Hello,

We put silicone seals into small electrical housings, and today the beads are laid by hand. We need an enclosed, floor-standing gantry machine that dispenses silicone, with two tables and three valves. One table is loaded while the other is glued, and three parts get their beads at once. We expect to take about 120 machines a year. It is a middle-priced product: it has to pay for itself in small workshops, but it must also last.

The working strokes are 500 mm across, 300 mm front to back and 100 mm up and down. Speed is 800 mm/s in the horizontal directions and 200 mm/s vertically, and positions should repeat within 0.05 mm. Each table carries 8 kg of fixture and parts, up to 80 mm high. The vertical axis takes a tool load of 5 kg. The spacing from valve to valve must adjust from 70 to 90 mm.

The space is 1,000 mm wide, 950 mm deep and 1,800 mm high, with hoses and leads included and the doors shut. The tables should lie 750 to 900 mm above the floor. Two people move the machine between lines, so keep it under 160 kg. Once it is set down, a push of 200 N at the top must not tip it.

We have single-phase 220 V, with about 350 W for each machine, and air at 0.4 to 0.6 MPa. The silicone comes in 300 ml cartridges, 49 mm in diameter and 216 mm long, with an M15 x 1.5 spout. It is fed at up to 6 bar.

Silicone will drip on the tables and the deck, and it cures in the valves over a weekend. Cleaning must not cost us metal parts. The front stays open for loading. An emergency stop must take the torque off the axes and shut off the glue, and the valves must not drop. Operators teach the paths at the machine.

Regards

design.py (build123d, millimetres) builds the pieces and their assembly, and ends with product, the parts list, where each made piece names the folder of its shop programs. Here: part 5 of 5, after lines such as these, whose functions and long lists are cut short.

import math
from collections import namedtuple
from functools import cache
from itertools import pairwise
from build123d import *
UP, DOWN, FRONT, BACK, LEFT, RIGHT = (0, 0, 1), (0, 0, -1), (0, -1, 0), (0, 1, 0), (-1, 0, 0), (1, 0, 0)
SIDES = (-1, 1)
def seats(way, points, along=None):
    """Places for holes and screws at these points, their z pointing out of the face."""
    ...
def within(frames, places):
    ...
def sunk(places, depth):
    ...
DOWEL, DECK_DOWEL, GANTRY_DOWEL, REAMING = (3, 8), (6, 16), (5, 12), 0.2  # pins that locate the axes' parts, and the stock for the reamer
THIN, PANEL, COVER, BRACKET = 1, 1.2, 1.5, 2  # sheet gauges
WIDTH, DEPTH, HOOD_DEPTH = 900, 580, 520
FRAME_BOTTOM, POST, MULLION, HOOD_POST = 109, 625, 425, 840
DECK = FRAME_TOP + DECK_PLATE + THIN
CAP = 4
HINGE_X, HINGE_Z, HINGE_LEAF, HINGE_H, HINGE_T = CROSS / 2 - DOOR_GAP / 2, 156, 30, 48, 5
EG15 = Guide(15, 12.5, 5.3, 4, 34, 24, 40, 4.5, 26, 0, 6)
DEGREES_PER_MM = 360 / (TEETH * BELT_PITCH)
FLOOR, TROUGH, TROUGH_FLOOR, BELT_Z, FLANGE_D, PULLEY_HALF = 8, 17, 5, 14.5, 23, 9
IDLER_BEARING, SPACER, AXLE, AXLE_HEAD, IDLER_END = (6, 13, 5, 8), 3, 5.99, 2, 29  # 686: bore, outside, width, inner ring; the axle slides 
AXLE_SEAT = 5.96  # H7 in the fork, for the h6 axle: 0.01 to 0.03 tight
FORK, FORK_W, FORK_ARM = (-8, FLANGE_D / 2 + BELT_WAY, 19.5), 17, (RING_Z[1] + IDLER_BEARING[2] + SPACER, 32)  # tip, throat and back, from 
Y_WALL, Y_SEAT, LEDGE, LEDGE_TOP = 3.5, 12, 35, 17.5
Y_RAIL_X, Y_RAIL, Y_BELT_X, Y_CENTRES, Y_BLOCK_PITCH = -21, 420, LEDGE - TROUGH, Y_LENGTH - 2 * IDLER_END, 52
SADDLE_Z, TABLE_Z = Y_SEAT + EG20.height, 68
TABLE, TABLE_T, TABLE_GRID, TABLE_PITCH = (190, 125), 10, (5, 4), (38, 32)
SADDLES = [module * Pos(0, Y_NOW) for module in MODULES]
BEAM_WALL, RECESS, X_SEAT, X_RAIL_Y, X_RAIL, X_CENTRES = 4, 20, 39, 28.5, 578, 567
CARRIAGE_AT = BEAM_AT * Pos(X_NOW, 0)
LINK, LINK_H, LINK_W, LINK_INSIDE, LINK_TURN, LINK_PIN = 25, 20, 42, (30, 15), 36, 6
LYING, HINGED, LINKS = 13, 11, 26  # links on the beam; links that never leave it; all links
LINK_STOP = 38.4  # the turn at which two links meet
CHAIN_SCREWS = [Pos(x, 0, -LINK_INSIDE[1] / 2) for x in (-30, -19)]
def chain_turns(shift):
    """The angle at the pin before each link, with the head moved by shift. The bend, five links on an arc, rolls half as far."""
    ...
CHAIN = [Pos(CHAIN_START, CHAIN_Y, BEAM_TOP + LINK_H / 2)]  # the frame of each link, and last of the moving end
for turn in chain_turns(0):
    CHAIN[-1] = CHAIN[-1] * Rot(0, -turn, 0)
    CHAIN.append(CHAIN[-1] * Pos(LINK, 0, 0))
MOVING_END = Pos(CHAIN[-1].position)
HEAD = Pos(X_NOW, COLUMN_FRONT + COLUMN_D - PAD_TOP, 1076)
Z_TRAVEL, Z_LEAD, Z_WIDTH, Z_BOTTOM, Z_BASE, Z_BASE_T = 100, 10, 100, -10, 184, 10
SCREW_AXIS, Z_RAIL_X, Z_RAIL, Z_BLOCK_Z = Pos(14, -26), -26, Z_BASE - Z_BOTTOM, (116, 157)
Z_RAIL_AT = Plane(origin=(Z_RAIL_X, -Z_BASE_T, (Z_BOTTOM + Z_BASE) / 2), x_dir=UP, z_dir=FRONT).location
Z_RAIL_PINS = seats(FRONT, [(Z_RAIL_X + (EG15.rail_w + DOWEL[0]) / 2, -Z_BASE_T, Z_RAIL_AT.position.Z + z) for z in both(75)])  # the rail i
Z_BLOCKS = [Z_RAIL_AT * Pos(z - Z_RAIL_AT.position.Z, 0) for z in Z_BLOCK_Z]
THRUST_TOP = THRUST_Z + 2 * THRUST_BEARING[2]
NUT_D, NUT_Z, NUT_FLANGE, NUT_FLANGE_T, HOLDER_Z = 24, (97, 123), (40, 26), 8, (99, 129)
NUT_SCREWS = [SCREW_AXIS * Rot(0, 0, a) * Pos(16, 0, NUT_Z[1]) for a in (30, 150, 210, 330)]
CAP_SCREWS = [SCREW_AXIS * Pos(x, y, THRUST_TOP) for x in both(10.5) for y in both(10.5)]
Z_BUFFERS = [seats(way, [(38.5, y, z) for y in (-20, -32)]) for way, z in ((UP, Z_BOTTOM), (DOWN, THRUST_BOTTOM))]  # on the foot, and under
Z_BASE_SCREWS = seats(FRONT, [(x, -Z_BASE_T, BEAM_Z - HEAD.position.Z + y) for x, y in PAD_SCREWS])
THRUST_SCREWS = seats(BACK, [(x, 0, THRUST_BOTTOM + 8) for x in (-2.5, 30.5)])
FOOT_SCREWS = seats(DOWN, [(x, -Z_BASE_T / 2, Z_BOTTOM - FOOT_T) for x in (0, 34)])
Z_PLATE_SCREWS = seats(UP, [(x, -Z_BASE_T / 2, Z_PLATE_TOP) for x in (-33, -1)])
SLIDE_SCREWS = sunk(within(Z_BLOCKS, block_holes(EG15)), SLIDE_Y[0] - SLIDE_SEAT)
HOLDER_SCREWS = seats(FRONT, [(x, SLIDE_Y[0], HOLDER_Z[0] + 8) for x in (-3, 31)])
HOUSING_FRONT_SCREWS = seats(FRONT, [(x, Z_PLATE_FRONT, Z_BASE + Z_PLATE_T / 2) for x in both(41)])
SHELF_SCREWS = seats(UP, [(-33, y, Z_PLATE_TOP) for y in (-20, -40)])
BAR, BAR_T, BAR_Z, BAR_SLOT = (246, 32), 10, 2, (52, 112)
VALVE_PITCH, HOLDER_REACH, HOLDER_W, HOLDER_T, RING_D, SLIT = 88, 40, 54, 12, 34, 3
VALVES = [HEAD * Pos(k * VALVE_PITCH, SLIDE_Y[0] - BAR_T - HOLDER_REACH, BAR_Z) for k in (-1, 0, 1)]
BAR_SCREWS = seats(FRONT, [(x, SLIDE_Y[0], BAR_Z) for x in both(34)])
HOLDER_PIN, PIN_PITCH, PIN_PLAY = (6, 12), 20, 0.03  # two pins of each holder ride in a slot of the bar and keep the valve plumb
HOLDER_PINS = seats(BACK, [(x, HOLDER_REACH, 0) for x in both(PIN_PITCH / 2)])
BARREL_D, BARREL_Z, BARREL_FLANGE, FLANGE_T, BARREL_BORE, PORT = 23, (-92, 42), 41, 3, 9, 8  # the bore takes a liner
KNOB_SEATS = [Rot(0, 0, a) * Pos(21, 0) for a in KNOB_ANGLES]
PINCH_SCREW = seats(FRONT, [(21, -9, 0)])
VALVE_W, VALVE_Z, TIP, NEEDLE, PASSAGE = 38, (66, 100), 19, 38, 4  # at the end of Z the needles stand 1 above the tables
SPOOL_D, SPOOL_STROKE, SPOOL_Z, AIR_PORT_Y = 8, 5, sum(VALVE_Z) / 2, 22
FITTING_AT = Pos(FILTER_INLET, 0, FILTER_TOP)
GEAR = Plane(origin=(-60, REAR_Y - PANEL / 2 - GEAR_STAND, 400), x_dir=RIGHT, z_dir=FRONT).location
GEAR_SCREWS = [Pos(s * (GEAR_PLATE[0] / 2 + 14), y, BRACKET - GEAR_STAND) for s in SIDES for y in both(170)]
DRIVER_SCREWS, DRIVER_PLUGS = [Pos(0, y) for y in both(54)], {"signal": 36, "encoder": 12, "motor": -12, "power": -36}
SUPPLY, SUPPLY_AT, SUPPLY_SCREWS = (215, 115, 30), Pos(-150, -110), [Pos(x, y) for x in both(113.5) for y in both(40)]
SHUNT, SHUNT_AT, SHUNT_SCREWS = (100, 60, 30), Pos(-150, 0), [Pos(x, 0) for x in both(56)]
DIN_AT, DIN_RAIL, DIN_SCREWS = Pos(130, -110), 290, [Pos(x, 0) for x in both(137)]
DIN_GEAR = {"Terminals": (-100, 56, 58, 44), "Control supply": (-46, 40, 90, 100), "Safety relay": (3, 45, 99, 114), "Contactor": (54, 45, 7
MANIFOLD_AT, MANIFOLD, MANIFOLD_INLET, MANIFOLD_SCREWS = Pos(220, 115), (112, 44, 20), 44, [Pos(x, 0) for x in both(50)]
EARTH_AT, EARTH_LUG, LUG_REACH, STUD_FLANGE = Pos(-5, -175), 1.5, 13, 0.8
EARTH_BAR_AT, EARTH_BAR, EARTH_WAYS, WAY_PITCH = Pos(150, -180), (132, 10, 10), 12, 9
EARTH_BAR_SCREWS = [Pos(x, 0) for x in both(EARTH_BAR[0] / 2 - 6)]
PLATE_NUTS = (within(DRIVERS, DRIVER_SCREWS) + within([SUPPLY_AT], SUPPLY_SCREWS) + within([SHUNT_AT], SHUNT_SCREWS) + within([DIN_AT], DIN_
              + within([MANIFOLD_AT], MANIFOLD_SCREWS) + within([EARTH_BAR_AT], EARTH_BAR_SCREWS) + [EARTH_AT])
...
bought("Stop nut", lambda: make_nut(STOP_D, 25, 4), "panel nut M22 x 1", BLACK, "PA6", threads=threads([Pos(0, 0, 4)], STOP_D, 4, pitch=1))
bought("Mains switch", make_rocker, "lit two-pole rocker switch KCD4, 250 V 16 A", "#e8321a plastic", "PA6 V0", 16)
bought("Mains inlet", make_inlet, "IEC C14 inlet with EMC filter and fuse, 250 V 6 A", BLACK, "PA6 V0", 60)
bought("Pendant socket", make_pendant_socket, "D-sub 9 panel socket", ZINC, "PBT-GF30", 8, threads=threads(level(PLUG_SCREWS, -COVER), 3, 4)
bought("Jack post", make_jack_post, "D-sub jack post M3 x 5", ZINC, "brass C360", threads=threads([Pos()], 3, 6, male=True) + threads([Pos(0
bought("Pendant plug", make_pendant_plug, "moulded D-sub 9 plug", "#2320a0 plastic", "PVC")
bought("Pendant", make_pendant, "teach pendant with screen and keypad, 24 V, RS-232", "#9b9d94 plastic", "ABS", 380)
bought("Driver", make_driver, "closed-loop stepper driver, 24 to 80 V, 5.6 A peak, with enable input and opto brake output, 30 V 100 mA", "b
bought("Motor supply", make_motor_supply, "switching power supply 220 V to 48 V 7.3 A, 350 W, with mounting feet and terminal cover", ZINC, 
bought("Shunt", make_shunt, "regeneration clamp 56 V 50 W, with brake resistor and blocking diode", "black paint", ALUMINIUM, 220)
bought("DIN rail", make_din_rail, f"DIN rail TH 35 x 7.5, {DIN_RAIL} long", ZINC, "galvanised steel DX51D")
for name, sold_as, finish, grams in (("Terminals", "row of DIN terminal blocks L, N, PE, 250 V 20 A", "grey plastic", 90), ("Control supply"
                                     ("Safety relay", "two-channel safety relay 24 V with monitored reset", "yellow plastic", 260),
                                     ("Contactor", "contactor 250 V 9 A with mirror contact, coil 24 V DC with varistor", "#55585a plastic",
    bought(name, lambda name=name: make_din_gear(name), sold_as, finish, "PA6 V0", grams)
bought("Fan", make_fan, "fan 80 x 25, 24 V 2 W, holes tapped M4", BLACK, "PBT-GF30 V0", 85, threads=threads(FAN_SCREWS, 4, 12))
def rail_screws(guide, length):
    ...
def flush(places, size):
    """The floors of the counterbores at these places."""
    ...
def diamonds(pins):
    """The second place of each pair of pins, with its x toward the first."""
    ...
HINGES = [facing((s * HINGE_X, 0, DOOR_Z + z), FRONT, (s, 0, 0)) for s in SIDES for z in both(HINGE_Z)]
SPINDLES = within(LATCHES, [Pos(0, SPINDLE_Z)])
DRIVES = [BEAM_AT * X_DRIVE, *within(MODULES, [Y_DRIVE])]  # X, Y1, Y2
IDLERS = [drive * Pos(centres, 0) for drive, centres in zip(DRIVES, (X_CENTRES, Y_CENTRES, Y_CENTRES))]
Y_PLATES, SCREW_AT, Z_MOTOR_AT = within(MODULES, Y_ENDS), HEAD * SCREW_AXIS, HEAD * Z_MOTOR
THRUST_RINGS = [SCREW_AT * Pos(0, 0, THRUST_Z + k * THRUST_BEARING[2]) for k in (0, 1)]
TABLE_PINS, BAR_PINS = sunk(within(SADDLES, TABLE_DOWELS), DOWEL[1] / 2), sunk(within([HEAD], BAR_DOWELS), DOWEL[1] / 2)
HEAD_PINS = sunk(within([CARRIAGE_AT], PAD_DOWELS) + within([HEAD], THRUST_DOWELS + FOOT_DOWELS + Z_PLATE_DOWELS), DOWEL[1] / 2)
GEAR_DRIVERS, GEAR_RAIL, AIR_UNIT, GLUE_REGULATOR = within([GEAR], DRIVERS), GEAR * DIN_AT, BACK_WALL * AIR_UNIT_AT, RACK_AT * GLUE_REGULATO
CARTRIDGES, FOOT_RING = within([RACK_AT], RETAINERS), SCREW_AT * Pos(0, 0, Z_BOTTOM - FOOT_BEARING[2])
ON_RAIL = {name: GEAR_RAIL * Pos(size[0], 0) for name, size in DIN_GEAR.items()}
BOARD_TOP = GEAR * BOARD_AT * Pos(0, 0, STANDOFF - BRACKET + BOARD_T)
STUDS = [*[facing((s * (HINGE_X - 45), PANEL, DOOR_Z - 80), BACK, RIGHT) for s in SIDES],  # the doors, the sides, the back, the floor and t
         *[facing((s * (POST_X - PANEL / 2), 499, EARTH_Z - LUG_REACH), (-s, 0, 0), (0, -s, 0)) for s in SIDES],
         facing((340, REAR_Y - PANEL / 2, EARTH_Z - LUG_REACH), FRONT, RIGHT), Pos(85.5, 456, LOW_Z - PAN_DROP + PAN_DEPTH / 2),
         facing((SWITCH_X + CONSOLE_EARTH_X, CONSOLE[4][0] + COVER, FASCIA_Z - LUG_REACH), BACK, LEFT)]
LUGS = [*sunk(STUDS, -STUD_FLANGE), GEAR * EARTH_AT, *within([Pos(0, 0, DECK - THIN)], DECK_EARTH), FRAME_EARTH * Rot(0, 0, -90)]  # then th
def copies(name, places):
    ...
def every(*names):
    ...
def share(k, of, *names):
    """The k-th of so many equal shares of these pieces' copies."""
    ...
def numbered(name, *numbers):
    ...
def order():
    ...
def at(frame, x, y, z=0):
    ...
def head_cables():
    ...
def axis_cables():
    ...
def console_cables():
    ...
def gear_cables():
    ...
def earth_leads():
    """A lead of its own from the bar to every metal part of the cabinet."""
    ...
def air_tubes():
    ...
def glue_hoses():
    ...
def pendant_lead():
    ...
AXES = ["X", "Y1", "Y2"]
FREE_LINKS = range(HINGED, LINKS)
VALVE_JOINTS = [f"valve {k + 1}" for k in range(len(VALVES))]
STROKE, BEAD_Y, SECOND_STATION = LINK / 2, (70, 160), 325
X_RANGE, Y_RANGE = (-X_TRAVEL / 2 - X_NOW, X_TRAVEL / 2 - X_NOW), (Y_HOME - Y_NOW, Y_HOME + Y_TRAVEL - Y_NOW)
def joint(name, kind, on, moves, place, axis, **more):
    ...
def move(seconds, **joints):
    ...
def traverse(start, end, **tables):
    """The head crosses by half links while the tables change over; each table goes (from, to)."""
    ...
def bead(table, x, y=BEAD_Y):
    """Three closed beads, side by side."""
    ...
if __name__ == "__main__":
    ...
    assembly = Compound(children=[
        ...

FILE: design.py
        *copies("Chain screw", within(CHAIN[:1], CHAIN_SCREWS)),  # Chain screw
        *copies("Chain bolt", within([MOVING_END], CHAIN_SCREWS)),  # Chain bolt
        *copies("Chain nut", flipped(sunk(within([MOVING_END], CHAIN_SCREWS), (LINK_H - LINK_INSIDE[1]) / 2 + BRACKET))),  # Chain nut
        *copies("Chain shelf", [HEAD]),  # Chain shelf
        *copies("Shelf screw", within([HEAD], sunk(SHELF_SCREWS, -BRACKET))),  # Shelf screw
        *copies("Z base", [HEAD]),  # Z base
        *copies("Head dowel", HEAD_PINS[::2]),  # Head dowel
        *copies("Head diamond pin", diamonds(HEAD_PINS)),  # Head diamond pin
        *copies("Z base screw", within([HEAD], flush(Z_BASE_SCREWS, 4))),  # Z base screw
        *copies("Z rail", [HEAD * Z_RAIL_AT]),  # Z rail
        *copies("Z rail screw", within([HEAD * Z_RAIL_AT], rail_screws(EG15, Z_RAIL))),  # Z rail screw
        *copies("Rail pin", sunk(within([HEAD], Z_RAIL_PINS), DOWEL[1] / 2)),  # Rail pin
        *copies("Z block", within([HEAD], Z_BLOCKS)),  # Z block
        *copies("Thrust block", [HEAD]),  # Thrust block
        *copies("Thrust block screw", within([HEAD], flush(THRUST_SCREWS, 4))),  # Thrust block screw
        *copies("Thrust inner ring", THRUST_RINGS),  # Thrust inner ring
        *copies("Thrust outer ring", THRUST_RINGS),  # Thrust outer ring
        *copies("Thrust cap", [HEAD]),  # Thrust cap
        *copies("Cap screw", within([HEAD], sunk(CAP_SCREWS, -BRACKET))),  # Cap screw
        *copies("Z foot", [HEAD]),  # Z foot
        *copies("Z foot screw", within([HEAD], flush(FOOT_SCREWS, 4))),  # Z foot screw
        *copies("Foot inner ring", [FOOT_RING]),  # Foot inner ring
        *copies("Foot outer ring", [FOOT_RING]),  # Foot outer ring
        *copies("Z buffer", within([HEAD], Z_BUFFERS[0] + Z_BUFFERS[1])),  # Z buffer
        *copies("Ball screw", [SCREW_AT]),  # Ball screw
        *copies("Ball nut", [SCREW_AT]),  # Ball nut
        *copies("Ball nut screw", within([HEAD], flush(sunk(NUT_SCREWS, -NUT_FLANGE_T), 3))),  # Ball nut screw
        *copies("Locknut", sunk([SCREW_AT], -THRUST_TOP)),  # Locknut
        *copies("Coupling", [SCREW_AT]),  # Coupling
        *copies("Coupling screw", within([SCREW_AT], COUPLING_SCREWS)),  # Coupling screw
        *copies("Z motor plate", [HEAD]),  # Z motor plate
        *copies("Motor plate screw", within([HEAD], flush(Z_PLATE_SCREWS, 4))),  # Motor plate screw
        *copies("Z motor", [Z_MOTOR_AT]),  # Z motor
        *copies("Z motor shaft", [Z_MOTOR_AT]),  # Z motor shaft
        *copies("Z brake", [Z_MOTOR_AT]),  # Z brake
        *copies("Z encoder", [Z_MOTOR_AT]),  # Z encoder
        *copies("Nut holder", [HEAD]),  # Nut holder
        *copies("Nut holder screw", within([HEAD], flush(HOLDER_SCREWS, 4))),  # Nut holder screw
        *copies("Z slide", [HEAD]),  # Z slide
        *copies("Slide screw", within([HEAD], flush(SLIDE_SCREWS, 4))),  # Slide screw
        *copies("Z flag", [HEAD]),  # Z flag
        *copies("Z housing", [HEAD]),  # Z housing
        *copies("Z motor cover", [HEAD]),  # Z motor cover
        *copies("Housing screw", within([HEAD], sunk(HOUSING_FRONT_SCREWS, -2 * COVER))),  # Housing screw
        *copies("Valve bar", [HEAD]),  # Valve bar
        *copies("Bar screw", within([HEAD], flush(sunk(BAR_SCREWS, -BAR_T), 5))),  # Bar screw
        *copies("Bar dowel", BAR_PINS[::2]),  # Bar dowel
        *copies("Bar diamond pin", diamonds(BAR_PINS)),  # Bar diamond pin
        *copies("Valve holder", VALVES),  # Valve holder
        *copies("Holder pin", sunk(within(VALVES, HOLDER_PINS), HOLDER_PIN[1] / 2)),  # Holder pin
        *copies("Holder washer", within(VALVES, seats(BACK, [(0, HOLDER_REACH + BAR_T, 0)]))),  # Holder washer
        *copies("Holder screw", within(VALVES, seats(BACK, [(0, HOLDER_REACH + BAR_T + THIN, 0)]))),  # Holder screw
        *copies("Pinch screw", within(VALVES, PINCH_SCREW)),  # Pinch screw
        *copies("Barrel", VALVES),  # Barrel
        *copies("Height screw", [valve * KNOB_SEATS[k // 2] * Pos(0, 0, BARREL_Z[1] - FLANGE_T) for k, valve in enumerate(VALVES)]),  # Height screw
        *copies("Liner", sunk(VALVES, -BARREL_Z[0] - PORT)),  # Liner
        *copies("Nozzle", VALVES),  # Nozzle
        *copies("Nipple", VALVES),  # Nipple
        *copies("Valve", VALVES),  # Valve
        *copies("Valve spool", VALVES),  # Valve spool
        *copies("Air elbow", VALVES),  # Air elbow
        *copies("Hose tail", VALVES[::2]),  # Hose tail
        *copies("Glue filter", VALVES[1:2]),  # Glue filter
        *copies("Hose fitting", [VALVES[1] * FITTING_AT]),  # Hose fitting
        *copies("Glue rack", [RACK_AT]),  # Glue rack
        *copies("Rack screw", within([RACK_AT], sunk(RACK_SCREWS, -BRACKET))),  # Rack screw
        *copies("Cartridge retainer", CARTRIDGES),  # Cartridge retainer
        *copies("Retainer lid", CARTRIDGES),  # Retainer lid
        *copies("Retainer nut", flipped(sunk(CARTRIDGES, BRACKET))),  # Retainer nut
        *copies("Cartridge", CARTRIDGES),  # Cartridge
        *copies("Cartridge outlet", CARTRIDGES),  # Cartridge outlet
        *copies("Glue regulator", [GLUE_REGULATOR]),  # Glue regulator
        *copies("Filter regulator", [AIR_UNIT]),  # Filter regulator
        *copies("Regulator screw", within([AIR_UNIT], sunk(REGULATOR_SCREWS, -PANEL)) + within([GLUE_REGULATOR], sunk(REGULATOR_SCREWS, -BRACKET))),  # Regulator screw
        *copies("Grommet", within([BACK_WALL], GROMMETS)),  # Grommet
        *copies("Rack grommet", [RACK_AT * GLUE_AIR_HOLE]),  # Rack grommet
        *copies("Mains inlet", [BACK_WALL * INLET_AT]),  # Mains inlet
        *copies("Fan", sunk([BACK_WALL * FAN_AT], PANEL)),  # Fan
        *copies("Fan screw", within([BACK_WALL * FAN_AT], FAN_SCREWS)),  # Fan screw
        *copies("Gear plate", [GEAR]),  # Gear plate
        *copies("Gear plate screw", within([GEAR], GEAR_SCREWS)),  # Gear plate screw
        *copies("Plate nut", flipped(sunk(within([GEAR], PLATE_NUTS), BRACKET))),  # Plate nut
        *copies("Standoff", within([GEAR * BOARD_AT], sunk(BOARD_SCREWS, BRACKET))),  # Standoff
        *copies("Controller board", sunk([BOARD_TOP], BOARD_T)),  # Controller board
        *copies("Board screw", within([BOARD_TOP], BOARD_SCREWS)),  # Board screw
        *copies("Driver", GEAR_DRIVERS),  # Driver
        *copies("Motor supply", [GEAR * SUPPLY_AT]),  # Motor supply
        *copies("Shunt", [GEAR * SHUNT_AT]),  # Shunt
        *copies("DIN rail", [GEAR_RAIL]),  # DIN rail
        *copies("Gear screw", within(GEAR_DRIVERS, level(DRIVER_SCREWS, 3)) + within([GEAR * SUPPLY_AT], level(SUPPLY_SCREWS, 2)) + within([GEAR * SHUNT_AT], level(SHUNT_SCREWS, 2))
                + within([GEAR_RAIL], level(DIN_SCREWS, 1))),  # Gear screw
        *copies("Terminals", [ON_RAIL["Terminals"]]),  # Terminals
        *copies("Control supply", [ON_RAIL["Control supply"]]),  # Control supply
        *copies("Safety relay", [ON_RAIL["Safety relay"]]),  # Safety relay
        *copies("Contactor", [ON_RAIL["Contactor"]]),  # Contactor
        *copies("Breaker", [ON_RAIL["Breaker"]]),  # Breaker
        *copies("Earth bar", [GEAR * EARTH_BAR_AT]),  # Earth bar
        *copies("Earth bar screw", within([GEAR * EARTH_BAR_AT], level(EARTH_BAR_SCREWS, EARTH_BAR[2]))),  # Earth bar screw
        *copies("Earth stud", STUDS),  # Earth stud
        *copies("Earth lug", LUGS),  # Earth lug
        *copies("Earth nut", sunk(STUDS, -STUD_FLANGE - EARTH_LUG)),  # Earth nut
        *copies("Earth screw", sunk(LUGS[-3:-1], -EARTH_LUG)),  # Earth screw
        *copies("Frame earth screw", sunk(LUGS[-1:], -EARTH_LUG)),  # Frame earth screw
        *copies("Cord grip", [CORD_GRIP_AT]),  # Cord grip
        *copies("Cord grip screw", [CORD_GRIP_AT * CORD_GRIP_SCREW]),  # Cord grip screw
        *copies("Solenoid manifold", [GEAR * MANIFOLD_AT]),  # Solenoid manifold
        *copies("Manifold screw", within([GEAR * MANIFOLD_AT], level(MANIFOLD_SCREWS, MANIFOLD[2]))),  # Manifold screw
    ])

    product = {
        "name": "Enclosed gantry silicone dispensing robot",
        "yearly": 120,

        "pieces": PIECES,
        "bodies": {
            "frame": ["Floor-1"],
            "head": every("X block", "X carriage", "Carriage screw", "X anchor", "X anchor screw", "Z base", "Z base screw", "Z rail", "Z rail screw", "Thrust block", "Thrust block screw",
                          "Thrust outer ring", "Thrust cap", "Cap screw", "Z foot", "Z foot screw", "Foot outer ring", "Z motor plate", "Motor plate screw", "Z motor", "Z brake", "Z encoder",
                          "Z housing", "Z motor cover", "Housing screw", "Chain shelf", "Shelf screw", "Chain moving end", "Chain bolt", "Chain nut", "Head dowel", "Head diamond pin", "Rail pin", "Z buffer")
                    + share(0, 3, "Belt clamp", "Clamp screw", "Flag") + share(0, 4, "Flag screw") + share(3, 4, "Motor screw", "Home sensor", "Cover screw") + share(2, 3, "Sensor screw"),
            "Z slide": every("Z block", "Z slide", "Slide screw", "Z flag", "Nut holder", "Nut holder screw", "Ball nut", "Ball nut screw", "Valve bar", "Bar screw", "Valve holder", "Holder washer", "Holder screw",
                             "Bar dowel", "Bar diamond pin", "Holder pin", "Liner", "Pinch screw", "Barrel", "Height screw", "Nozzle", "Nipple", "Valve", "Air elbow", "Hose tail", "Glue filter", "Hose fitting") + share(3, 4, "Flag screw"),
            "Z screw": every("Ball screw", "Thrust inner ring", "Foot inner ring", "Locknut", "Coupling", "Coupling screw", "Z motor shaft"),
            **{f"table {k + 1}": share(k, 2, "Y block", "Saddle", "Saddle screw", "Y anchor", "Y anchor screw", "Table", "Table screw", "Table dowel", "Table diamond pin") + share(k + 1, 3, "Belt clamp", "Clamp screw", "Flag")
               + share(k + 1, 4, "Flag screw") for k in range(2)},
            **{f"{axis} rotor": share(k, 3, "Motor shaft", "Pulley", "Pulley screw", "Shaft inner ring") for k, axis in enumerate(AXES)},
            **{f"{axis} idler": share(k, 3, "Idler", "Idler outer ring") for k, axis in enumerate(AXES)},
            **{f"spool {k + 1}": share(k, 3, "Valve spool") for k in range(3)},
            **{f"link {k + 1}": numbered("Chain link", k + 1) for k in FREE_LINKS},
            **{f"door {k + 1}": share(k, 2, "Door", "Door leaf", "Door screw", "Latch body", "Latch screw") + share(k, 3, "Clinch nut")
               + [f"Earth {name}-{k + 1}" for name in ("stud", "lug", "nut")] for k in range(2)},
            "latch 1": share(0, 2, "Latch lever", "Latch cam", "Cam screw") + ["Keys-1"],
            "latch 2": share(1, 2, "Latch lever", "Latch cam", "Cam screw"),
        },
        # Screws, set screws and the locknut on the axes are set with thread locker, and glue and air threads with sealant; neither is drawn
        # A press fit whose sizes are drawn equal takes its interference from the standard: m6 pins in H7 holes, and the knurled collars of clinch parts
        "joins": [
            *[[copy, "Console shell-1", "weld"] for copy in every("Console end", "Console rib")],  # TIG; the end seams are ground flush and rounded
            *[[copy, sheet, "weld"] for copy, sheet in zip(every("Earth stud"), every("Door", "Side panel", "Back panel", "Floor", "Console shell"))],  # stud-welded, and masked for the powder
            *[[nut, sheet, "press"] for k, sheet in enumerate(["Door-1", "Door-2", "Back panel-1"]) for nut in share(k, 3, "Clinch nut")],
            *[[copy, "Gear plate-1", "press"] for copy in every("Standoff", "Plate nut")],
            *[[copy, "X motor case-1", "press"] for copy in every("Case nut")],
            *[[cap, post, "press"] for cap, post in zip(every("Post cap", "Column cap"), every("Hood post", "Right column"))],
            *[[axle, fork, "press"] for axle, fork in zip(every("Idler axle"), every("Idler fork"))],
            *[[ring, f"Idler-{k + 1}", "press"] for k in range(3) for ring in share(k, 3, "Idler outer ring")],
            *[[ring, shaft, "glue"] for ring, shaft in zip(every("Shaft inner ring"), every("Motor shaft"))],  # retaining compound; the outer ring slides in its support
            *[[pin, piece, "press"] for name, piece in (("Beam dowel", "Beam-1"), ("Beam diamond pin", "Beam-1"), ("Deck diamond pin", "Deck-1"), ("Column diamond pin", "Deck-1"),
                                                        ("Bar diamond pin", "Z slide-1"), ("Rail pin", "Z base-1")) for pin in every(name)],
            *[[pin, piece, "press"] for pin, piece in zip(every("Table diamond pin", "Head diamond pin"), every("Saddle", "X carriage") + ["Z base-1"] * 3)],
            *[[pin, f"Valve holder-{k + 1}", "press"] for k in range(3) for pin in share(k, 3, "Holder pin")],
            *[[copy, f"{piece}-{k + 1}", "glue"] for name, piece in (("Setting block", "Side sill"), ("Edge pad", "Window")) for k in range(2) for copy in share(k, 2, name)],
            *[[clip, bar, "snap"] for clip, bar in zip(every("Window clip"), [f"Hood post-{k}" for k in (1, 3, 2, 4) for _ in range(3)] + every("Side sill"))],
            ["Foot inner ring-1", "Ball screw-1", "press"],
            *[[barrel, holder, "clamp"] for barrel, holder in zip(every("Barrel"), every("Valve holder"))],
            *[[copy, "DIN rail-1", "snap"] for copy in every(*DIN_GEAR)],
            ["Mains switch-1", "Console shell-1", "snap"], ["Mains inlet-1", "Back panel-1", "snap"], *[[copy, "Back panel-1", "snap"] for copy in every("Grommet")], ["Rack grommet-1", "Glue rack-1", "snap"],
            ["Pendant-1", "Deck skin-1", "rests"],
        ],
        "tolerances": {name: {"features": [{"at": (d / 2, 0, sum(FORK_ARM) / 2), "size": band}]} for name, d, band in (("Idler fork", AXLE_SEAT, "H7"), ("Idler axle", AXLE, "h6"))},
        "joints": [
            joint("X", "slide", "frame", "head", CARRIAGE_AT * Pos(0, 0, X_SEAT), RIGHT, range=X_RANGE),
            joint("Z", "slide", "head", "Z slide", HEAD * Z_BLOCKS[0], UP, range=(-Z_TRAVEL, 0)),
            *[joint(f"Y{k + 1}", "slide", "frame", f"table {k + 1}", saddle * Pos(Y_RAIL_X, 0, Y_SEAT), BACK, range=Y_RANGE) for k, saddle in enumerate(SADDLES)],
            joint("Z screw", "hinge", "head", "Z screw", THRUST_RINGS[1], UP),
            *[joint(f"{axis} rotor", "hinge", "frame", f"{axis} rotor", drive, drive.z_axis.direction) for axis, drive in zip(AXES, DRIVES)],
            *[joint(f"{axis} idler", "hinge", "frame", f"{axis} idler", idler * Pos(0, 0, BELT_Z), idler.z_axis.direction) for axis, idler in zip(AXES, IDLERS)],
            *[joint(name, "slide", "Z slide", f"spool {k + 1}", VALVES[k] * SPOOL_AXIS[0], BACK, range=(0, SPOOL_STROKE)) for k, name in enumerate(VALVE_JOINTS)],
            *[joint(f"link {k + 1}", "hinge", f"link {k}" if k > HINGED else "frame", f"link {k + 1}", CHAIN[k], FRONT, range=(-chain_turns(0)[k], LINK_STOP - chain_turns(0)[k]), limp=True) for k in FREE_LINKS],
            *[joint(f"door {k + 1}", "hinge", "frame", f"door {k + 1}", HINGES[2 * k] * Pos(0, 0, HINGE_T), (0, 0, s), range=(0, 180), after={f"latch {k + 1}": 90}, holds_by="hand") for k, s in enumerate(SIDES)],
            *[joint(f"latch {k + 1}", "hinge", f"door {k + 1}", f"latch {k + 1}", SPINDLES[k], (0, -s, 0), range=(0, 90), holds_by=[f"Latch lever-{k + 1}", f"Latch body-{k + 1}"]) for k, s in enumerate(SIDES)],
        ],
        "stops": [{"joint": f"door {k + 1}", "at": 0, "between": [f"Door-{k + 1}", f"Door stop-{k + 1}"]} for k in range(2)],
        "loops": [{"between": [f"link {LINKS}", "head"], "at": tuple(MOVING_END.position), "axis": FRONT}],
        "couples": [
            *[{"follows": f"{axis} rotor", "drive": axis, "ratio": sign * DEGREES_PER_MM, "between": [anchor, f"Pulley-{k + 1}"], "belt": belt}
              for k, (axis, sign, anchor, belt) in enumerate(zip(AXES, (-1, 1, 1), every("X anchor", "Y anchor"), every("X belt", "Y belt")))],
            *[{"follows": f"{axis} idler", "drive": f"{axis} rotor", "between": [f"Idler-{k + 1}", f"Pulley-{k + 1}"], "belt": belt} for k, (axis, belt) in enumerate(zip(AXES, every("X belt", "Y belt")))],
            {"follows": "Z screw", "drive": "Z", "ratio": -360 / Z_LEAD, "between": ["Ball screw-1", "Ball nut-1"], "unit": True},
        ],
        "drives": [
            *[{"joint": axis, "by": [f"Motor-{k + 1}", f"Motor shaft-{k + 1}"], "rated": 90, "peak": 200, "speed": 800} for k, axis in enumerate(AXES)],
            {"joint": "Z", "by": ["Z motor-1", "Z motor shaft-1"], "rated": 300, "peak": 650, "speed": 200, "brake": True},
            *[{"joint": name, "by": [f"Valve-{k + 1}", f"Valve spool-{k + 1}"], "rated": 40, "peak": 70, "speed": 100} for k, name in enumerate(VALVE_JOINTS)],  # 150 mm2 at 0.4 and 0.6 MPa, less the spring
        ],
        "tools": [{"on": "Nozzle-2", "at": tuple((VALVES[1] * Pos(0, 0, BARREL_Z[0] - TIP - NEEDLE)).position), "payload_kg": 5},
                  *[{"on": f"Table-{k + 1}", "at": tuple((saddle * Pos(0, 0, TABLE_Z + TABLE_T)).position), "payload_kg": 8} for k, saddle in enumerate(SADDLES)]],
        # Mains, 220 V 1.6 A: inlet with filter and fuse, breaker C6, two-pole rocker, terminals; from there to the control supply, and through the contactor to the motor supply.
        #   Earth, 1.5 mm2: from the inlet to the bar, and from there to the terminals, mounting plate, frame, deck, console, floor, back, both sides and both doors.
        # 48 V 7.3 A from the motor supply, through the shunt, to the drivers of X, Z, Y1 and Y2 (80 V, 5.6 A peak each), by 1.5 mm2 pairs.
        #   The shunt's diode shields the supply, and above 56 V its resistor burns what the axes give back: 10 J when all brake at once.
        #   Each driver has a motor cable (4 x 0.75 mm2), an encoder cable (5 V, A, B) and a signal cable from the board (step, direction, alarm, enable).
        # 24 V 2.5 A from the control supply to the safety relay and to the board, fused there at 2 A; the board makes 5 V 0.5 A and 3.3 V from it.
        #   Inputs, opto-coupled: four home sensors, two start buttons, pause, purge, home, alarm, the safe rail and the brake; the pendant by RS-232; the fan on 24 V.
        #   Outputs: four solenoids (0.1 A each). The Z brake (0.2 A) is released by a transistor that follows the Z driver's brake output (5 mA), so only while that motor holds.
        # Stop: the button's two closed contacts go to the safety relay, each in a two-core cable of its own. One of its outputs holds the contactor (0.2 A); the other feeds the safe rail:
        #   the drivers' enables, the brake and the solenoids. Either alone takes the torque off. It closes again only by the reset button, through the contactor's mirror contact.
        # Air, 0.6 MPa and 0.7 at most: filter-regulator, solenoid manifold, a tube to each valve's cylinder. The fourth solenoid feeds the glue regulator and the retainers,
        #   and vents them at a stop or with the mains off; a retainer vents alone when its coupling is pulled.
        # The hoses slide through the rear openings and draw on their hanging loops; ties in the cabinet and at both ends of the chain are not drawn
        "cables": [*head_cables(), *axis_cables(), *console_cables(), *gear_cables(), *earth_leads(), *air_tubes(), *glue_hoses(), pendant_lead()],
        "order": order(),  # "wound" strips are pushed onto an edge, belts are threaded, and "opened" links snap together
        "show": [move(0.5, Y1=BEAD_Y[0]), *bead("Y1", (0, STROKE)), *traverse(0, SECOND_STATION, Y1=(BEAD_Y[0], 0), Y2=(0, BEAD_Y[0])),
                 *bead("Y2", (SECOND_STATION, SECOND_STATION - STROKE)), *traverse(SECOND_STATION, 0, Y2=(BEAD_Y[0], 0))],
        "carries": [{"on": [table], "newtons": 80} for table in every("Table")],
        "spec": {
            "grams": 140000,
            "size": [WIDTH, None, DECK + HOOD_POST + CAP],
            "volts": 220, "watts": 350,
            "flows": [{"of": "silicone", "bar": 6, "in": at(VALVES[k], 0, 0, VALVE_Z[1] + 2), "out": at(VALVES[k], 0, 0, BARREL_Z[0] - TIP + 6),
                       "open": {name: SPOOL_STROKE}, "shut": {name: 0}, "bore": 3} for k, name in enumerate(VALVE_JOINTS)],
        },
    }
